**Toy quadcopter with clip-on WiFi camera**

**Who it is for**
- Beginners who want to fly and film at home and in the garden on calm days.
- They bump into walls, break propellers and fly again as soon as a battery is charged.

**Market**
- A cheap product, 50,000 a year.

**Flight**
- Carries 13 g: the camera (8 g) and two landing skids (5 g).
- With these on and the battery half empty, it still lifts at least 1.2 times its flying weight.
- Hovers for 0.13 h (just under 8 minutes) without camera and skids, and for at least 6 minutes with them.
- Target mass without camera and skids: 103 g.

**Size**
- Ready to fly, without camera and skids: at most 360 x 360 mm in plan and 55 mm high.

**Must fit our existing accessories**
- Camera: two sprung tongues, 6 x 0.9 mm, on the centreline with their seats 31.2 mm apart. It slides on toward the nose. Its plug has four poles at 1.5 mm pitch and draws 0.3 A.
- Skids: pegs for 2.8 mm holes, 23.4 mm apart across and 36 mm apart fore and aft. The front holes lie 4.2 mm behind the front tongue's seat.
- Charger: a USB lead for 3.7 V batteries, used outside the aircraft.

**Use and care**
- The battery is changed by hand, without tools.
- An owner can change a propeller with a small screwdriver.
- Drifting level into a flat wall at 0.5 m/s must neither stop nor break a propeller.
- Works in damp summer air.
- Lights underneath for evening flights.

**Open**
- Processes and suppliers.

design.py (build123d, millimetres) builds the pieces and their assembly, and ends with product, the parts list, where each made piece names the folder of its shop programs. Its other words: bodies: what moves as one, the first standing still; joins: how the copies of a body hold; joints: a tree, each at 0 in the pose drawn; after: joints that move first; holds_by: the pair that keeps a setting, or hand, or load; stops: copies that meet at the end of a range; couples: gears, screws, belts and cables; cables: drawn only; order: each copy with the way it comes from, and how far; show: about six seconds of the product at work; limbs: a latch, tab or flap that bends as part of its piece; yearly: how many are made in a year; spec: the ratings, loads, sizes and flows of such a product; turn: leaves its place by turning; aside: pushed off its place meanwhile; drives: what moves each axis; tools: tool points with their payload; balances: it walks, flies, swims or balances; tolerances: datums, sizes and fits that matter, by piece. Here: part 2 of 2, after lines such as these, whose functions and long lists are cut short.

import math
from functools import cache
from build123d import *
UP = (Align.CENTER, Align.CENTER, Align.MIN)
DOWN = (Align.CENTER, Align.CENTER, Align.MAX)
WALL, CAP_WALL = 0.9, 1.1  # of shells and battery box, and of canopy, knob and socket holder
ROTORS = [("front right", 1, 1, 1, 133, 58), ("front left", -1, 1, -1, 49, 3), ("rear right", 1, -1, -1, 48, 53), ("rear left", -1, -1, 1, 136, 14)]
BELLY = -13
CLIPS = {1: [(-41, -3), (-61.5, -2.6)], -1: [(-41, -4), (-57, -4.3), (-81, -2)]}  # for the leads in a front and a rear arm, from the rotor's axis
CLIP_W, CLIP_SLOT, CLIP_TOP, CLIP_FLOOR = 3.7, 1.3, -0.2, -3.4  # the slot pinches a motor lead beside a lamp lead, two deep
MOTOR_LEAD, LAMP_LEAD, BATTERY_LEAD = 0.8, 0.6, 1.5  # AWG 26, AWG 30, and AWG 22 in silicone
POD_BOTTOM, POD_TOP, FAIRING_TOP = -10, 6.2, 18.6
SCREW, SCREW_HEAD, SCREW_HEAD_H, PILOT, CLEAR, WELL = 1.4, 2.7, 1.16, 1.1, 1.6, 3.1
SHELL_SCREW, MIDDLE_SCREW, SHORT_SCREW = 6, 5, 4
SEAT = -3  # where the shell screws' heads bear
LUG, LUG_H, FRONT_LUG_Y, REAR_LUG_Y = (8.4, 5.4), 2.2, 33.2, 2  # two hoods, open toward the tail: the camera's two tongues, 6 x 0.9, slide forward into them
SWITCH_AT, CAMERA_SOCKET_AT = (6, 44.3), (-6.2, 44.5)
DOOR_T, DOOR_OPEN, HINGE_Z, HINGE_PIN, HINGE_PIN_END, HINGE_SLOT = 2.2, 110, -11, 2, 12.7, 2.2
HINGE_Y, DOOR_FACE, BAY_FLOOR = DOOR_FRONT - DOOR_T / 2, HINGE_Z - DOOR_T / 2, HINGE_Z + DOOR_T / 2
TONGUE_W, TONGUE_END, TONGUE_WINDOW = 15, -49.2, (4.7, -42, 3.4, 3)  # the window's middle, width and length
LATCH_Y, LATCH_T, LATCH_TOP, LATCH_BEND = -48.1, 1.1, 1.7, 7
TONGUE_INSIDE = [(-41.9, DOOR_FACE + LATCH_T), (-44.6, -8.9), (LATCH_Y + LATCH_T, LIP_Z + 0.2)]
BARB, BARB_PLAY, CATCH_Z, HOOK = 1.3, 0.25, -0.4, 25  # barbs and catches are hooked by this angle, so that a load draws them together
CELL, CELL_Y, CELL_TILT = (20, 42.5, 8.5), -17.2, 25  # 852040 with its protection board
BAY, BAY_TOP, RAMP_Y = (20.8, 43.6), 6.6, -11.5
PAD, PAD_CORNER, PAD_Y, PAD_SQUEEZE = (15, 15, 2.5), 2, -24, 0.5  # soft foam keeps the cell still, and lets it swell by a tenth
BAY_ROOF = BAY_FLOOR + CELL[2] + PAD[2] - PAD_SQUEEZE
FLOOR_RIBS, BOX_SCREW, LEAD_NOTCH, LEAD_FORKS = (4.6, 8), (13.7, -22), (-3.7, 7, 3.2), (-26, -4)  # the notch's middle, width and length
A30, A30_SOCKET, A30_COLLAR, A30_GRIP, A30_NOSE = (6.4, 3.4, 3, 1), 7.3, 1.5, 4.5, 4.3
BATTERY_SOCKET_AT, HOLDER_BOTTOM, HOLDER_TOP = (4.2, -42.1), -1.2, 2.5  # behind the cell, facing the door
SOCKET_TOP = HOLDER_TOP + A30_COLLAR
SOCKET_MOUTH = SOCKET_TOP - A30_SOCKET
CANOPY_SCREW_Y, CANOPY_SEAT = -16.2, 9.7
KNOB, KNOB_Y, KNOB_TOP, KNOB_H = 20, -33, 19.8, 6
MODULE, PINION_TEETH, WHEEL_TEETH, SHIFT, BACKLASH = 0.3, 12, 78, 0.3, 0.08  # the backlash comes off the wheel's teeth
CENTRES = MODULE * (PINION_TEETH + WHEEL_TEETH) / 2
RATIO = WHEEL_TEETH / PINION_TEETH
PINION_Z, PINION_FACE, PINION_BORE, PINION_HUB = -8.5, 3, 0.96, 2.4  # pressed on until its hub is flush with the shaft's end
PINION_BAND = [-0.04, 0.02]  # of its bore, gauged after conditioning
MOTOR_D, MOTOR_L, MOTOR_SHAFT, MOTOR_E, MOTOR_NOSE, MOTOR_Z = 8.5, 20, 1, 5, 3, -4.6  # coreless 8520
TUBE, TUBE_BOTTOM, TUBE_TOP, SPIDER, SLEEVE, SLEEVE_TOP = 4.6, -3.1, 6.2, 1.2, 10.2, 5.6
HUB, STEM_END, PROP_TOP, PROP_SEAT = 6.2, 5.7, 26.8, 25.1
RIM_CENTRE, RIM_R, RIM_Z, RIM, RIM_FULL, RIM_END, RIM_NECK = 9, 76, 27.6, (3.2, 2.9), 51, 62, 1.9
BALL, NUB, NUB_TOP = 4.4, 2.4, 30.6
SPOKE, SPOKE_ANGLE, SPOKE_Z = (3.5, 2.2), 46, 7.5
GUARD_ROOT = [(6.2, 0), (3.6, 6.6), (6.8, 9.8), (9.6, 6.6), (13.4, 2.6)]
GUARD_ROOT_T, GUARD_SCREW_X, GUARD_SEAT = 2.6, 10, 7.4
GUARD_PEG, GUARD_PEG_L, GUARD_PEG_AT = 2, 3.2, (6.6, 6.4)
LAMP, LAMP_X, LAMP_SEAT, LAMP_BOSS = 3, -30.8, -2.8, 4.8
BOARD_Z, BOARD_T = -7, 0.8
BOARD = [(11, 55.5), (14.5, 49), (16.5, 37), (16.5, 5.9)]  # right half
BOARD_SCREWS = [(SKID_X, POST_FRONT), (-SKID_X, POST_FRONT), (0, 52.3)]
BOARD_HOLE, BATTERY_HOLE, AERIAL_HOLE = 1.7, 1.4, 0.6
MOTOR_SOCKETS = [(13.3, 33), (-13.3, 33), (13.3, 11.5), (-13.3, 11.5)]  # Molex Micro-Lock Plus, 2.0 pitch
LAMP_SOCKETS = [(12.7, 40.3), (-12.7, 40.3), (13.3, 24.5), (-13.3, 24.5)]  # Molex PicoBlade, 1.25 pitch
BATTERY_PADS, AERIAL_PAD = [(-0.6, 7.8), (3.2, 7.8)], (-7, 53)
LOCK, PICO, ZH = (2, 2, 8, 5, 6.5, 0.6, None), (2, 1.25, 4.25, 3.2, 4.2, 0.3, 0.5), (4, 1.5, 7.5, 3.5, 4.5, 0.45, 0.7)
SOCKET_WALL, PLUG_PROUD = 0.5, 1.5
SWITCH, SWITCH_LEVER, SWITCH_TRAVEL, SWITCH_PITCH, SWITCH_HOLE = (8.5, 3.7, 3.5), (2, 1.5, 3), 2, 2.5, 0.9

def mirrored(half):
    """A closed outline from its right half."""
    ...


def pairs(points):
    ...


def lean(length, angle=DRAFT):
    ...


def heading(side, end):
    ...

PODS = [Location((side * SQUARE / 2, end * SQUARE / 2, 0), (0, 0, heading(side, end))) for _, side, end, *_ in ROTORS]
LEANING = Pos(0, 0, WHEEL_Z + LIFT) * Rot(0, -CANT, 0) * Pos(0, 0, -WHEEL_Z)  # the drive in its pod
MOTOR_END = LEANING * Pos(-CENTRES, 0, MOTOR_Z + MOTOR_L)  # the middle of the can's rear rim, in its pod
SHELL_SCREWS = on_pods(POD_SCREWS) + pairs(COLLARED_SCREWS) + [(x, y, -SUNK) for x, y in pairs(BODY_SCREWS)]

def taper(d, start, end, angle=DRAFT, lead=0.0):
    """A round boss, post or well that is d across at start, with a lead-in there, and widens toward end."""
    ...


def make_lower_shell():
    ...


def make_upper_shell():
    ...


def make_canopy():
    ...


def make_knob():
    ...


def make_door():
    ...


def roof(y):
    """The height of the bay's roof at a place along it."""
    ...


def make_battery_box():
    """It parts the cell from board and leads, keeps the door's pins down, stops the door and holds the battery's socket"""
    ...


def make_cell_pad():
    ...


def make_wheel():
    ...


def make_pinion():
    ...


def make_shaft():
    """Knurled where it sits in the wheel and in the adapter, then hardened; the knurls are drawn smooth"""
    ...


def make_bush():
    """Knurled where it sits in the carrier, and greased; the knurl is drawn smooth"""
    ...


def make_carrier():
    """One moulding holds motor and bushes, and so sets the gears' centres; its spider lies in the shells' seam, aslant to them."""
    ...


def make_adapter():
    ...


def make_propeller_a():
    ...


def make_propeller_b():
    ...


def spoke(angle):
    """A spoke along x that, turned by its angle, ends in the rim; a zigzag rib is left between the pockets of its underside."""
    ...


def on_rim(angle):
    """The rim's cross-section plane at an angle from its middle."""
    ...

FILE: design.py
def make_guard():
    with BuildPart() as guard:
        # the rim thins toward its ball ends
        count = 12
        for k in range(-count, count + 1):
            angle = RIM_END * k / count
            thin = max(abs(angle) - RIM_FULL + 5, 0) ** 2 / (RIM_END - RIM_FULL + 5) ** 2
            with BuildSketch(on_rim(angle)):
                Ellipse((RIM[1] + (RIM_NECK + 0.1 - RIM[1]) * thin) / 2, (RIM[0] + (RIM_NECK - RIM[0]) * thin) / 2)
        loft()
        with Locations(on_rim(RIM_END).origin, on_rim(-RIM_END).origin):
            Sphere(BALL / 2)
        with BuildPart() as nub:
            with Locations(on_rim(0).origin):
                add(taper(NUB - 0.3, NUB_TOP - RIM_Z, 0, 3))
            fillet(nub.edges().group_by(Axis.Z)[-1], 0.7)
        add(spoke(0))
        with Locations(Rot(0, 0, SPOKE_ANGLE), Rot(0, 0, -SPOKE_ANGLE)):
            add(spoke(SPOKE_ANGLE))
        with BuildSketch(Plane.XY.offset(POD_TOP)) as root:
            Polygon(*GUARD_ROOT[::-1], *[(x, -y) for x, y in GUARD_ROOT[1:]], align=None)
            fillet(root.vertices(), 0.8)
        extrude(amount=GUARD_ROOT_T, dir=(0, 0, 1))
        with BuildPart() as pegs:
            with Locations(*[(GUARD_PEG_AT[0], way * GUARD_PEG_AT[1]) for way in (1, -1)]):
                add(taper(GUARD_PEG - 0.08, POD_TOP - GUARD_PEG_L, POD_TOP))
            chamfer(pegs.edges().group_by(Axis.Z)[0], 0.3)
        with Locations((GUARD_SCREW_X, 0)):
            add(taper(WELL, GUARD_SEAT, POD_TOP + GUARD_ROOT_T + 1), mode=Mode.SUBTRACT)
            Cylinder(CLEAR / 2, 2 * GUARD_SEAT, align=UP, mode=Mode.SUBTRACT)
    return guard.part


def pins(at, kind):
    """Where a socket's pins stand; every socket lies along y."""
    poles, pitch = kind[:2]
    return [(at[0], at[1] + (k - (poles - 1) / 2) * pitch) for k in range(poles)]


SWITCH_PINS = pins(SWITCH_AT, (3, SWITCH_PITCH))


def make_flight_board():
    holes = [(BOARD_SCREWS, BOARD_HOLE), (SWITCH_PINS, SWITCH_HOLE), (pins(CAMERA_SOCKET_AT, ZH), ZH[6]), (BATTERY_PADS, BATTERY_HOLE), ([AERIAL_PAD], AERIAL_HOLE)]
    holes += [(pins(at, PICO), PICO[6]) for at in LAMP_SOCKETS]
    with BuildPart() as board:
        with BuildSketch():
            Polygon(*mirrored(BOARD)[::-1], align=None)
            for places, d in holes:
                with Locations(*places):
                    Circle(d / 2, mode=Mode.SUBTRACT)
        extrude(amount=BOARD_T)
    return board.part


def make_screw(length):
    with BuildPart() as screw:
        with BuildSketch(Plane.XZ):
            Polygon((0, -length), (0.15, -length), (SCREW / 2, 0.8 * SCREW - length), (SCREW / 2, 0), (SCREW_HEAD / 2, 0), (SCREW_HEAD / 2, 0.65), (0.95, SCREW_HEAD_H), (0, SCREW_HEAD_H), align=None)
        revolve(axis=Axis.Z)
        with Locations((0, 0, SCREW_HEAD_H)):
            for turn in (0, 90):
                Box(1.5, 0.35, 0.7, rotation=(0, 0, turn), align=DOWN, mode=Mode.SUBTRACT)
    return screw.part


def make_motor_can():
    with BuildPart() as can:
        Cylinder(MOTOR_D / 2, MOTOR_L, align=DOWN)
        fillet(can.edges().group_by(Axis.Z)[-1], 0.4)
        Cylinder(MOTOR_NOSE / 2, 0.5, align=UP)
        with Locations((0, 0, -MOTOR_L)):
            Cylinder(MOTOR_D / 2 - 0.5, 0.8, mode=Mode.SUBTRACT)  # the rear cap lies inside the rim
        with Locations((0, 0, 0.5)):
            Hole(MOTOR_SHAFT / 2 + 0.03, MOTOR_L - 1.5)
    return can.part


def make_motor_shaft():
    with BuildPart() as shaft:
        with Locations((0, 0, MOTOR_E)):
            Cylinder(MOTOR_SHAFT / 2, MOTOR_E + MOTOR_L - 3, align=DOWN)
        chamfer(shaft.edges().group_by(Axis.Z)[-1], 0.1)
    return shaft.part


def make_lamp():
    with BuildPart() as lamp:
        Cylinder(LAMP / 2, 5.16, align=UP)
        fillet(lamp.edges().group_by(Axis.Z)[-1], LAMP / 2 - 0.05)
        Cylinder(1.9, 1, align=UP)
        with Locations((0, 1.25), (0, -1.25)):
            Box(0.5, 0.5, 4, align=DOWN)
    return lamp.part


def make_cell():
    with BuildPart() as cell:
        Box(*CELL, align=UP)
        fillet(cell.edges().filter_by(Axis.Y), 1.6)
        fillet(cell.faces().filter_by(Axis.Y).edges(), 0.6)
    return cell.part


def make_battery_socket():
    width, thick, pitch, pin = A30
    with BuildPart() as socket:
        with BuildSketch():
            RectangleRounded(width, thick, 0.6)
        extrude(amount=A30_SOCKET)
        with Locations((0, 0, A30_SOCKET)):
            Box(width + 1, thick + 1, A30_COLLAR, align=DOWN)
        extrude(battery_nose(), amount=A30_NOSE + 0.1, mode=Mode.SUBTRACT)
        with Locations(*pairs([(pitch / 2, 0)])), Locations((0, 0, 0.8)):
            Cylinder(pin / 2, A30_NOSE, align=UP)
    return socket.part


def battery_nose():
    """The section of the battery plug's nose: one end is square and one round, so that it goes in one way only."""
    with BuildSketch() as nose:
        Rectangle(A30[0] - 2 * SOCKET_WALL, A30[1] - 2 * SOCKET_WALL)
        fillet(nose.vertices().group_by(Axis.X)[-1], 1)
    return nose.sketch


def make_battery_plug():
    width, thick, pitch, pin = A30
    with BuildPart() as plug:
        extrude(battery_nose(), amount=A30_NOSE)
        chamfer(plug.edges().group_by(Axis.Z)[-1], 0.3)
        with BuildSketch():
            RectangleRounded(width, thick, 0.6)
        extrude(amount=-A30_GRIP)
        with Locations((0, thick / 2, -A30_GRIP / 2), (0, -thick / 2, -A30_GRIP / 2)):
            Box(width, 0.8, 1.4, mode=Mode.SUBTRACT)  # grooves for the nails
        with Locations(*pairs([(pitch / 2, 0)])):
            Cylinder(pin / 2, A30_NOSE, align=UP, mode=Mode.SUBTRACT)
    return plug.part


def make_socket(kind):
    """A shrouded header with a slot for its plug's key."""
    poles, pitch, length, width, height, pin, hole = kind
    with BuildPart() as socket:
        Box(width, length, height, align=UP)
        with Locations((0, 0, height)):
            Box(width - 2 * SOCKET_WALL, length - 2 * SOCKET_WALL, height - 1.5, align=DOWN, mode=Mode.SUBTRACT)
            with Locations((width / 2, 0)):
                Box(2, 1.2, height / 2, align=DOWN, mode=Mode.SUBTRACT)
        below = 2.2 if hole else 0
        with Locations(*pins((0, 0), kind)), Locations((0, 0, -below)):
            Cylinder(pin / 2, below + height - 1, align=UP)
    return socket.part


def make_plug(kind):
    poles, pitch, length, width, height, pin, _ = kind
    with BuildPart() as plug:
        with Locations((0, 0, height)):
            Box(width - 2 * SOCKET_WALL, length - 2 * SOCKET_WALL, height - 1.6, align=DOWN)
            chamfer(plug.edges().group_by(Axis.Z)[0], 0.3)
            Box(width - 0.4, length, PLUG_PROUD, align=UP)
            with Locations((width / 2 - 0.7, 0)):
                Box(1, 1, height / 2 - 0.2, align=DOWN)  # key
        with Locations(*pins((0, 0), kind)):
            Cylinder(pin / 2, height - 0.8, align=UP, mode=Mode.SUBTRACT)
    return plug.part


def make_switch_body():
    length, width, height = SWITCH
    with BuildPart() as body:
        with Locations((0, 0, height / 2)):
            Box(length - 0.4, width - 0.4, height)  # base
            with Locations((0, 0, 0.4)):
                Box(length, width, height - 0.8)  # steel frame folded round it
            with Locations((0, 0, height / 2)):
                Box(SWITCH_LEVER[0] + SWITCH_TRAVEL + 0.2, SWITCH_LEVER[1] + 0.2, 2, mode=Mode.SUBTRACT)
        with Locations(*[(k * SWITCH_PITCH, 0, -1.2) for k in (-1, 0, 1)]):
            Box(0.6, 0.4, 4)
    return body.part


def make_switch_lever():
    with BuildPart() as lever:
        with Locations((-SWITCH_TRAVEL / 2, 0, SWITCH[2] - 0.95)):
            Box(*SWITCH_LEVER[:2], SWITCH_LEVER[2] + 0.95, align=UP)
    return lever.part


ON_ITS_BACK = Location((0, 0, NUB_TOP), (0, 180, 0))
OVER = Rot(0, 180, 0)
BOARD_TOP = BOARD_Z + BOARD_T
BATTERY_SOCKET = Pos(*BATTERY_SOCKET_AT, SOCKET_MOUTH)
SEATS = [ON_ITS_BACK * pod for pod in PODS]
DRIVES = [seat * LEANING for seat in SEATS]
BLADES = [drive * Rot(0, 0, blades - heading(side, end)) for drive, (_, side, end, _, blades, _) in zip(DRIVES, ROTORS)]
WHEEL_TURNS = [holes - heading(side, end) for _, side, end, _, _, holes in ROTORS]
MOTORS = [drive * Pos(-CENTRES, 0, MOTOR_Z) * OVER for drive in DRIVES]
LAMPS = [seat * Pos(LAMP_X, 0, LAMP_SEAT + 1) * OVER for seat in SEATS]


def on_board(places):
    """Sockets stand on the board with their keys outward."""
    return [ON_ITS_BACK * Pos(x, y, BOARD_TOP) * Rot(0, 0, 0 if x > 0 else 180) for x, y in places]


if __name__ == "__main__":
    carrier, bush, wheel, pinion, shaft, adapter, guard = make_carrier(), make_bush(), make_wheel(), make_pinion(), make_shaft(), make_adapter(), make_guard()
    propeller_a, propeller_b, motor_can, motor_shaft, lamp = make_propeller_a(), make_propeller_b(), make_motor_can(), make_motor_shaft(), make_lamp()
    shell_screw, middle_screw, short_screw = make_screw(SHELL_SCREW), make_screw(MIDDLE_SCREW), make_screw(SHORT_SCREW)
    motor_socket, motor_plug, lamp_socket, lamp_plug = make_socket(LOCK), make_plug(LOCK), make_socket(PICO), make_plug(PICO)
    assembly = Compound(children=[
        ON_ITS_BACK * make_lower_shell(),  # Lower shell-1
        ON_ITS_BACK * make_upper_shell(),  # Upper shell-1
        ON_ITS_BACK * make_canopy(),  # Canopy-1
        ON_ITS_BACK * make_knob().moved(Pos(0, KNOB_Y)),  # Knob-1
        ON_ITS_BACK * make_door(),  # Battery door-1
        ON_ITS_BACK * make_battery_box(),  # Battery box-1
        ON_ITS_BACK * Pos(0, PAD_Y, BAY_ROOF - PAD[2]) * make_cell_pad(),  # Cell pad-1
        *[seat * guard for seat in SEATS],  # Guard
        *[drive * carrier for drive in DRIVES],  # Carrier
        *[drive * end * bush for drive in DRIVES for end in (Pos(0, 0, TUBE_TOP), Pos(0, 0, TUBE_BOTTOM) * OVER)],  # Bush
        *[drive * Rot(0, 0, turn) * wheel for drive, turn in zip(DRIVES, WHEEL_TURNS)],  # Spur wheel
        *[drive * Pos(-CENTRES, 0) * Rot(0, 0, 180 / PINION_TEETH - RATIO * turn) * pinion for drive, turn in zip(DRIVES, WHEEL_TURNS)],  # Pinion
        *[drive * shaft for drive in DRIVES],  # Rotor shaft
        *[place * adapter for place in BLADES],  # Propeller adapter
        *[place * propeller_a for place, rotor in zip(BLADES, ROTORS) if rotor[3] > 0],  # Propeller A
        *[place * propeller_b for place, rotor in zip(BLADES, ROTORS) if rotor[3] < 0],  # Propeller B
        *[place * motor_can for place in MOTORS],  # Motor can
        *[place * motor_shaft for place in MOTORS],  # Motor shaft
        *[place * lamp for place in LAMPS[:2]],  # Front lamp
        *[place * lamp for place in LAMPS[2:]],  # Rear lamp
        ON_ITS_BACK * Pos(0, 0, BOARD_Z) * make_flight_board(),  # Flight board-1
        ON_ITS_BACK * Pos(*SWITCH_AT, BOARD_Z) * OVER * Rot(0, 0, 90) * make_switch_body(),  # Switch body-1
        ON_ITS_BACK * Pos(*SWITCH_AT, BOARD_Z) * OVER * Rot(0, 0, 90) * make_switch_lever(),  # Switch lever-1
        ON_ITS_BACK * Pos(*CAMERA_SOCKET_AT, BOARD_Z) * OVER * make_socket(ZH),  # Camera socket-1
        *[place * motor_socket for place in on_board(MOTOR_SOCKETS)],  # Motor socket
        *[place * motor_plug for place in on_board(MOTOR_SOCKETS)],  # Motor plug
        *[place * lamp_socket for place in on_board(LAMP_SOCKETS)],  # Lamp socket
        *[place * lamp_plug for place in on_board(LAMP_SOCKETS)],  # Lamp plug
        ON_ITS_BACK * Pos(0, CELL_Y, BAY_FLOOR + 0.05) * make_cell(),  # Cell-1
        ON_ITS_BACK * BATTERY_SOCKET * make_battery_socket(),  # Battery socket-1
        ON_ITS_BACK * BATTERY_SOCKET * make_battery_plug(),  # Battery plug-1
        *[ON_ITS_BACK * Pos(*at) * Pos(0, 0, SEAT) * OVER * shell_screw for at in SHELL_SCREWS],  # Shell screw
        *[drive * Pos(0, 0, PROP_SEAT) * middle_screw for drive in DRIVES],  # Propeller screw
        *[seat * Pos(GUARD_SCREW_X, 0, GUARD_SEAT) * middle_screw for seat in SEATS],  # Guard screw
        *[ON_ITS_BACK * Pos(*at, BOARD_TOP) * short_screw for at in BOARD_SCREWS],  # Board screw
        *[ON_ITS_BACK * Pos(*at, BOARD_Z + WALL) * short_screw for at in pairs([BOX_SCREW])],  # Box screw
        ON_ITS_BACK * Pos(0, CANOPY_SCREW_Y, CANOPY_SEAT) * short_screw,  # Canopy screw-1
    ])


def laid(point):
    """Where a point of the flying aircraft lies when it is on its back."""
    return [round(v, 3) for v in (ON_ITS_BACK * Pos(*point)).position]


def lead(d, finish, corners):
    """A lead that runs straight between corners of the flying aircraft, and rounds each at three diameters."""
    points = [Vector(laid(tuple(corner))) for corner in corners]
    ways = [(b - a).normalized() for a, b in zip(points, points[1:])]
    through = [(points[0], ways[0])]
    for corner, u, v in zip(points[1:], ways, ways[1:]):
        turn = u.get_angle(v)
        reach = max(lean(3 * d, turn / 2), 0.3)
        middle = [(corner + (v - u).normalized() * lean(reach, turn / 4), (u + v).normalized())] if turn > 30 else []
        through += [(corner - u * reach, u), *middle, (corner + v * reach, v)]
    through.append((points[-1], ways[-1]))
    kept = [step for step, before in zip(through, [None] + through) if not before or (step[0] - before[0]).length > 0.2]
    return {"d": d, "finish": finish, "through": [["frame", list(point), list(way)] for point, way in kept]}


def bow(plug, start, radius):
    """A lead's last corners: it comes level from a start, rises, and bows down into its plug."""
    plug, up = Vector(plug), Vector(0, 0, radius)
    foot = plug + Vector(start[0] - plug.X, start[1] - plug.Y).normalized() * 2 * radius
    return [(foot.X, foot.Y, start[2]), foot + up, plug + up, plug]


def arm_leads(k):
    """The two motor leads and the two lamp leads of one arm. They lie two deep in its clips, under the seam, and pass its screw boss on the inner side."""
    _, side, end, hand, *_ = ROTORS[k]
    pod = lambda x, y, z: tuple((PODS[k] * Pos(x, side * y, z)).position)
    cap = lambda x, y, z: pod(*(MOTOR_END * Pos(x, y, z - 0.4)).position)
    bend, leads = 3 * MOTOR_LEAD, []
    for pole, way in enumerate((1, -1)):
        level = CLIP_FLOOR + MOTOR_LEAD * (pole + 0.5)
        clipped = lambda aside: [pod(u + along, v + aside, level) for u, v in CLIPS[end] for along in (1.5, -1.5)]
        x, y = pins(MOTOR_SOCKETS[k], LOCK)[::side][pole]
        outlet, run = MOTOR_D / 5 * way, clipped(-(CLIP_SLOT - MOTOR_LEAD) / 2)
        leads.append(lead(MOTOR_LEAD, (("white", "black") if hand > 0 else ("red", "blue"))[pole] + " pvc", [
            cap(0, outlet, 0), cap(0, outlet, bend), cap(-2 * bend, outlet, bend), pod(-21.4 - pole, outlet / 2 - 2, level), pod(LAMP_X + 3, -3.3, level), *run,
            *bow((x, y, BOARD_TOP + LOCK[4] + PLUG_PROUD), run[-1], bend + 0.1)]))
        x, y = pins(LAMP_SOCKETS[k], PICO)[::side][pole]
        run = clipped((CLIP_SLOT - LAMP_LEAD) / 2)
        run += [] if end > 0 else [(side * 17.1, 10, level - 1), (side * 17.1, 18, level - 1)]
        leads.append(lead(LAMP_LEAD, ("orange", "red")[pole] + " pvc", [
            pod(LAMP_X - 0.25, 1.25 * way, LAMP_SEAT + 4.4), pod(LAMP_X - 2.4, 1.25 * way, LAMP_SEAT + 4.4), *run,
            *bow((x, y, BOARD_TOP + PICO[4] + PLUG_PROUD), run[-1], 3 * LAMP_LEAD + 0.1)]))
    return leads


def battery_leads():
    """The cell's leads make one loop behind it and end in its plug. The socket's leads lie in the forks on the box, and bow down to the board."""
    (across, along), rear, bend, leads = BATTERY_SOCKET_AT, CELL_Y - CELL[1] / 2, 3 * BATTERY_LEAD + 0.1, []
    low, middle, lying = SOCKET_MOUTH - A30_GRIP + BATTERY_LEAD / 2, sum(x for x, _ in BATTERY_PADS) / 2, WALL + BATTERY_LEAD / 2 + 0.25
    for (x, y), way, colour in zip(BATTERY_PADS, (-1, 1), ("red silicone", "black silicone")):
        start, lane, loop = LEAD_NOTCH[0] + 1.8 + 0.85 * way, along - way * BATTERY_LEAD / 2, along + 0.85 - 0.35 * way
        leads.append(lead(BATTERY_LEAD, colour, [
            (start, rear - 0.3, low + bend - 0.5), (start, lane + 0.5, low + 2 * bend), (start - 2 * bend, loop, low + 2 * bend), (start - 2 * bend, loop, low), (across - A30[0] / 2, lane, low)]))
        pin, lane, level, crest = across + way * A30[2] / 2, middle + way * (BATTERY_LEAD / 2 - 0.1), SOCKET_TOP - A30_COLLAR / 2, BAY_TOP + lying + 1.2
        leads.append(lead(BATTERY_LEAD, colour, [
            (pin, along + A30[1] / 2 + 0.5, level), (pin, along + 5, level), (lane, LEAD_FORKS[0] - 3, BAY_ROOF + lying), (lane, RAMP_Y - 1.2, BAY_ROOF + lying),
            (lane, LEAD_FORKS[1] + 2, roof(LEAD_FORKS[1] + 2) + lying + 0.5), (x, y - bend - 1.5, crest), (x, y, crest), (x, y, BOARD_TOP)]))
    return leads


def copies(name, count):
    return [f"{name}-{k}" for k in range(1, count + 1)]


def along(n, way=1):
    """Along a rotor's shaft toward its propeller or, with -1, toward its wheel."""
    return list(DRIVES[n - 1].z_axis.direction * way)


def moulded(folder, material, finish):
    return {"folder": folder, "material": material, "finish": finish}


def connector(name, grams):
    return {"bought": name, "material": "PA6", "finish": "white plastic", "grams": grams}


FROM_TOP, FROM_BELLY = [0, 0, -1], [0, 0, 1]
CELL_WAY = [0, -math.cos(math.radians(CELL_TILT)), math.sin(math.radians(CELL_TILT))]
DOOR_ASIDE = {"Battery door-1": [0, 0, 70], "latch": [0, 0, 70]}
PROPELLERS = [f"Propeller {'A' if rotor[3] > 0 else 'B'}-{1 if rotor[2] > 0 else 2}" for rotor in ROTORS]
EACH = [(k + 1, rotor[0], rotor[3]) for k, rotor in enumerate(ROTORS)]
MOTOR = "coreless motor 8.5 x 20, shaft 1, 3.7 V, 55000 rpm"
SLIDE_SWITCH = "slide switch SPDT, 8.5 x 3.7, 2 mm travel, lever 3"

product = {
    "name": "Toy quadcopter",
    "yearly": 50000,
    "pieces": {
        "Lower shell": moulded("lower_shell", "ABS", "black plastic"),
        "Upper shell": moulded("upper_shell", "ABS", "#ecebdf plastic"),
        "Canopy": moulded("canopy", "ABS", "#e6e6ea plastic"),
        "Knob": moulded("knob", "ABS", "white plastic"),
        "Battery door": moulded("battery_door", "PA6", "black plastic"),
        "Battery box": moulded("battery_box", "ABS", "white plastic"),
        "Cell pad": {"folder": "cell_pad", "material": "foam", "finish": "black foam"},
        "Guard": moulded("guard", "PP", "black plastic"),
        "Carrier": moulded("carrier", "PA6", "black plastic"),
        "Bush": {"folder": "bush", "material": "phosphor bronze", "finish": "bronze"},
        "Spur wheel": moulded("spur_wheel", "acetal (POM)", "white plastic"),
        "Pinion": moulded("pinion", "PA6", "white plastic"),
        "Rotor shaft": {"folder": "rotor_shaft", "material": "stainless steel 420", "finish": "stainless steel"},
        "Propeller adapter": moulded("propeller_adapter", "PA6", "black plastic"),
        "Propeller A": moulded("propeller_a", "PP", "#222225 plastic"),
        "Propeller B": moulded("propeller_b", "PP", "#222225 plastic"),
        "Flight board": {"folder": "flight_board", "material": "FR4", "finish": "green"},
        "Motor can": {"bought": MOTOR, "material": "steel, nickel plated", "finish": "nickel", "grams": 5.47},
        "Motor shaft": {"bought": MOTOR, "material": "stainless steel", "finish": "steel", "grams": 0.18},
        "Front lamp": {"bought": "LED 3", "finish": "clear"},
        "Rear lamp": {"bought": "LED 3", "finish": "white plastic"},
        "Switch body": {"bought": SLIDE_SWITCH, "material": "zinc steel", "finish": "zinc steel", "grams": 0.24},
        "Switch lever": {"bought": SLIDE_SWITCH, "material": "pom", "finish": "black plastic", "grams": 0.04},
        "Camera socket": connector("JST ZH header B4B-ZR, 4 poles, 1.5 pitch, 1 A", 0.12),
        "Motor socket": connector("Micro-Lock Plus header 505575-0271, 2 poles, 2.0 pitch, 4.7 A", 0.22),
        "Motor plug": connector("Micro-Lock Plus plug 505570-0201, 2 poles, 2.0 pitch, 4.7 A", 0.15),
        "Lamp socket": connector("PicoBlade header 53047-0210, 2 poles, 1.25 pitch, 1 A", 0.05),
        "Lamp plug": connector("PicoBlade plug 51021-0200, 2 poles, 1.25 pitch, 1 A", 0.04),
        "Cell": {"bought": "lithium polymer pouch cell 852040, 3.7 V, 600 mAh, 25 C, with protection board and thermistor", "material": "foil pouch, lithium polymer", "finish": "silver foil", "grams": 15},
        "Battery socket": connector("A30 battery socket with collar, 2 poles, solid 1.0 pins, right-angle leads, 15 A", 0.3),
        "Battery plug": connector("A30 battery plug, 2 poles, right-angle leads, 15 A", 0.3),
        "Shell screw": {"bought": f"TAPPING {SCREW}x{SHELL_SCREW}"},
        "Propeller screw": {"bought": f"TAPPING {SCREW}x{MIDDLE_SCREW}", "finish": "blackened steel"},
        "Guard screw": {"bought": f"TAPPING {SCREW}x{MIDDLE_SCREW}", "finish": "blackened steel"},
        "Board screw": {"bought": f"TAPPING {SCREW}x{SHORT_SCREW}"},
        "Box screw": {"bought": f"TAPPING {SCREW}x{SHORT_SCREW}"},
        "Canopy screw": {"bought": f"TAPPING {SCREW}x{SHORT_SCREW}", "finish": "blackened steel"},
    },
    # The pinion drives by its grip on a smooth shaft alone, so its bore is held under the shaft's size.
    "tolerances": {"Pinion": {"features": [{"at": [0, 0, PINION_Z], "d": PINION_BORE, "size": PINION_BAND}]}},
    "bodies": {
        "frame": ["Lower shell-1"],
        **{f"{name} rotor": [f"Spur wheel-{n}", f"Rotor shaft-{n}", f"Propeller adapter-{n}", PROPELLERS[n - 1], f"Propeller screw-{n}"] for n, name, _ in EACH},
        **{f"{name} motor": [f"Motor shaft-{n}", f"Pinion-{n}"] for n, name, _ in EACH},
        "door": ["Battery door-1"],
        "switch": ["Switch lever-1"],
    },
    "joins": [
        # Shafts and bushes are knurled into their plastic. The motor's can stands on its sleeve's floor, and is bonded against its torque, since nylon swells off a press.
        *[[f"{a}-{n}", f"{b}-{n}", "press"] for n, *_ in EACH for a, b in (("Rotor shaft", "Spur wheel"), ("Rotor shaft", "Propeller adapter"), ("Motor shaft", "Pinion"), ("Motor plug", "Motor socket"), ("Lamp plug", "Lamp socket"))],
        *[[f"Motor can-{n}", f"Carrier-{n}", "glue"] for n, *_ in EACH],
        *[[bush_name, f"Carrier-{k // 2 + 1}", "press"] for k, bush_name in enumerate(copies("Bush", 8))],
        *[[name, "Lower shell-1", "glue"] for name in copies("Front lamp", 2) + copies("Rear lamp", 2)],
        *[[name, "Flight board-1", "solder"] for name in copies("Motor socket", 4) + copies("Lamp socket", 4) + ["Switch body-1", "Camera socket-1"]],
        ["Knob-1", "Upper shell-1", "glue"],
        ["Cell pad-1", "Battery box-1", "glue"],
        ["Battery plug-1", "Battery socket-1", "press"],
    ],
    "joints": [
        *[{"name": f"{name} rotor", "type": "hinge", "on": "frame", "moves": f"{name} rotor", "at": list(DRIVES[n - 1].position), "axis": along(n, hand)} for n, name, hand in EACH],
        *[{"name": f"{name} motor", "type": "hinge", "on": "frame", "moves": f"{name} motor", "at": list(MOTORS[n - 1].position), "axis": along(n, hand)} for n, name, hand in EACH],
        {"name": "door", "type": "hinge", "on": "frame", "moves": "door", "at": laid((0, HINGE_Y, HINGE_Z)), "axis": [-1, 0, 0], "range": [0, DOOR_OPEN], "after": {"latch": LATCH_BEND}, "holds_by": ["Battery door-1", "Lower shell-1"]},
        {"name": "switch", "type": "slide", "on": "frame", "moves": "switch", "at": laid((*SWITCH_AT, BOARD_Z - SWITCH[2])), "axis": [0, 1, 0], "range": [0, SWITCH_TRAVEL], "holds_by": ["Switch lever-1", "Switch body-1"]},
    ],
    "limbs": [{"name": "latch", "of": "Battery door-1", "box": [[-TONGUE_W, LATCH_Y - 2 * BARB, BELLY], [TONGUE_W, TONGUE_INSIDE[0][0], LATCH_TOP + 1]], "at": laid((0, TONGUE_INSIDE[0][0], DOOR_FACE + LATCH_T / 2)), "axis": [1, 0, 0], "range": [0, LATCH_BEND]}],
    "stops": [
        {"joint": "door", "at": 0, "between": ["Battery door-1", "Battery box-1"]},
        {"joint": "door", "at": DOOR_OPEN, "between": ["Battery door-1", "Lower shell-1"]},
        *[{"joint": "switch", "at": at, "between": ["Switch lever-1", "Switch body-1"]} for at in (0, SWITCH_TRAVEL)],
    ],
    "couples": [{"follows": f"{name} motor", "drive": f"{name} rotor", "ratio": -RATIO, "between": [f"Pinion-{n}", f"Spur wheel-{n}"]} for n, name, _ in EACH],
    # With 3.7 V at its leads a motor takes 2.1 A and gives 1.2 mN m at 39,700 rpm. Through 78 : 12 at 87% a rotor gets 6.8 mN m at 6,100 rpm and lifts 56 g.
    # The four lift 201 g on a full cell and 175 g on a half one; with camera and skids it weighs 132 g.
    "drives": [{"joint": f"{name} rotor", "by": [f"Motor can-{n}", f"Motor shaft-{n}"], "rated": 0.0068, "peak": 0.012, "speed": 36600, "brake": False} for n, name, _ in EACH],
    "tools": [{"on": "Lower shell-1", "at": laid((0, (FRONT_LUG_Y + REAR_LUG_Y) / 2, BELLY - LUG_H)), "payload_kg": 0.013}],  # the clip-on camera and two skids
    "balances": True,

    # Cell: 3.7 V, 600 mAh, 15 A; 4 A in a hover, 5 A with camera and skids, 8.6 A at full throttle, 14.4 A at the drives' peak, through the A30 pair (15 A) and the 1.5 leads to J1 of the flight board.
    # +BATT: 3.7 V, 14.4 A, behind the MOSFETs Q1 and Q7 and the shunt R16. The slide switch SW1 turns them on, and so cuts motors, lamps, camera and controller.
    # +3V0: 3.0 V, 40 mA, from the regulator U4, which the cell feeds and +BATT enables, for the processor U1, the gyro and accelerometer U2, the receiver U3 and the shunt's amplifier U5.
    # Motors 1 to 4: 2.1 A running, 3.5 A at peak, 6 A blocked but for the limit below, from the MOSFETs Q2 to Q5 with freewheel diodes, through J2 to J5 (4.7 A) and a pair of 0.8 leads in each arm.
    # U1 reads the shunt in step with the four pulses, which it staggers. It holds each motor to 3.5 A, and stops all four when one stays there for 0.2 s.
    # Lamps 1 to 4: 10 mA each, from Q6 and a resistor each, through J6 to J9 and a pair of 0.6 leads in each arm.
    # Camera: +BATT, 0.3 A, and two trigger lines at J10 in the belly. The aerial is a quarter-wave wire in the nose. There are no brakes or encoders.
    "cables": [
        *[cable for k in range(len(ROTORS)) for cable in arm_leads(k)],
        *battery_leads(),
        lead(0.6, "white pvc", [(*AERIAL_PAD, BOARD_TOP), (*AERIAL_PAD, -1.5), (-2, 57.5, -1.5), (6, 56.5, -1.5), (12, 52.5, -1.5), (14, 46, -1.5)]),
    ],
    # The lower shell lies belly down in a nest until the top is on; the nest then clamps both shells and turns them over for the screws.
    "order": [
        {"put": ["Lower shell-1"]},
        {"put": ["Battery door-1"], "from": FROM_TOP, "travel": 20},
        {"group": "box", "steps": [{"put": ["Battery box-1"]}, {"put": ["Cell pad-1"], "from": FROM_BELLY, "travel": 15}]},
        {"put": ["@box"], "from": FROM_TOP, "travel": 20},
        {"put": copies("Box screw", 2), "from": FROM_TOP, "travel": 20},
        {"put": copies("Front lamp", 2) + copies("Rear lamp", 2), "from": FROM_TOP, "travel": 12},
        *[step for n, name, _ in EACH for step in (
            {"group": f"{name} wheel", "steps": [{"put": [f"Spur wheel-{n}"]}, {"put": [f"Rotor shaft-{n}"], "from": along(n), "travel": 8}]},
            {"group": f"{name} motor", "steps": [{"put": [f"Motor can-{n}", f"Motor shaft-{n}"]}, {"put": [f"Pinion-{n}"], "from": along(n, -1), "travel": 6}]},
            {"group": f"{name} drive", "steps": [
                {"put": [f"Carrier-{n}"]},
                {"put": [f"Bush-{2 * n - 1}"], "from": along(n), "travel": 5},
                {"put": [f"Bush-{2 * n}"], "from": along(n, -1), "travel": 8},
                {"put": [f"@{name} wheel"], "from": along(n, -1), "travel": 25},
                {"put": [f"Propeller adapter-{n}"], "from": along(n), "travel": 12},
                {"put": [f"@{name} motor"], "from": along(n), "travel": 36}]},
            {"put": [f"@{name} drive"], "from": FROM_TOP, "travel": 15})],
        {"group": "board", "steps": [
            {"put": ["Flight board-1"]},
            {"put": copies("Motor socket", 4) + copies("Lamp socket", 4), "from": FROM_TOP, "travel": 5},
            {"put": ["Switch body-1", "Switch lever-1"], "from": FROM_BELLY, "travel": 6},
            {"put": ["Camera socket-1"], "from": FROM_BELLY, "travel": 6}]},
        {"put": ["@board"], "from": FROM_TOP, "travel": 20},
        {"put": copies("Board screw", len(BOARD_SCREWS)), "from": FROM_TOP, "travel": 15},
        {"put": copies("Motor plug", 4) + copies("Lamp plug", 4), "from": FROM_TOP, "travel": 10},
        {"put": ["Battery socket-1"], "from": FROM_TOP, "travel": 10},  # on its leads from the board; all leads are now pressed into their clips
        {"group": "top", "steps": [
            {"put": ["Upper shell-1"]},
            {"put": ["Canopy-1"], "from": FROM_TOP, "travel": 15},
            {"put": ["Canopy screw-1"], "from": FROM_TOP, "travel": 15},
            {"put": ["Knob-1"], "from": FROM_TOP, "travel": 8}]},
        {"put": ["@top"], "from": FROM_TOP, "travel": 40},
        {"put": copies("Shell screw", len(SHELL_SCREWS)), "from": FROM_BELLY, "travel": 20},
        {"put": copies("Guard", 4), "from": FROM_TOP, "travel": 25},
        {"put": copies("Guard screw", 4), "from": FROM_TOP, "travel": 28},
        # The adapter's flat turns the propeller. The screw only keeps it down, and is locked by the thread that it forms in the nylon.
        *[{"put": [piece], "from": along(n), "travel": 22} for n, *_ in EACH for piece in (PROPELLERS[n - 1], f"Propeller screw-{n}")],
        # The cell comes last, as at every charge: with the door open it slides in nose first and swings level, and its plug is pushed in behind it.
        {"put": ["Cell-1"], "aside": DOOR_ASIDE, "turn": {"at": laid((0, HINGE_Y - 1.5, BAY_FLOOR + CELL[2] / 2)), "axis": [-1, 0, 0], "angle": CELL_TILT}, "from": CELL_WAY, "travel": 55},
        {"put": ["Battery plug-1"], "aside": DOOR_ASIDE, "from": FROM_BELLY, "travel": 15},
    ],
    "show": [
        {"move": {"switch": SWITCH_TRAVEL}, "seconds": 0.5},
        {"light": True, "seconds": 0.5},
        {"move": {f"{name} rotor": 1080 for _, name, _ in EACH}, "seconds": 2, "steady": True},
        {"move": {f"{name} rotor": 2160 + 180 * hand for _, name, hand in EACH}, "seconds": 1.5, "steady": True},
        {"move": {f"{name} rotor": 3240 + 180 * hand - 180 * end for name, _, end, hand, *_ in ROTORS}, "seconds": 1.5, "steady": True},
    ],
    "spec": {"grams": 103, "volts": 3.7, "watts": 14, "run_hours": 0.13},
}
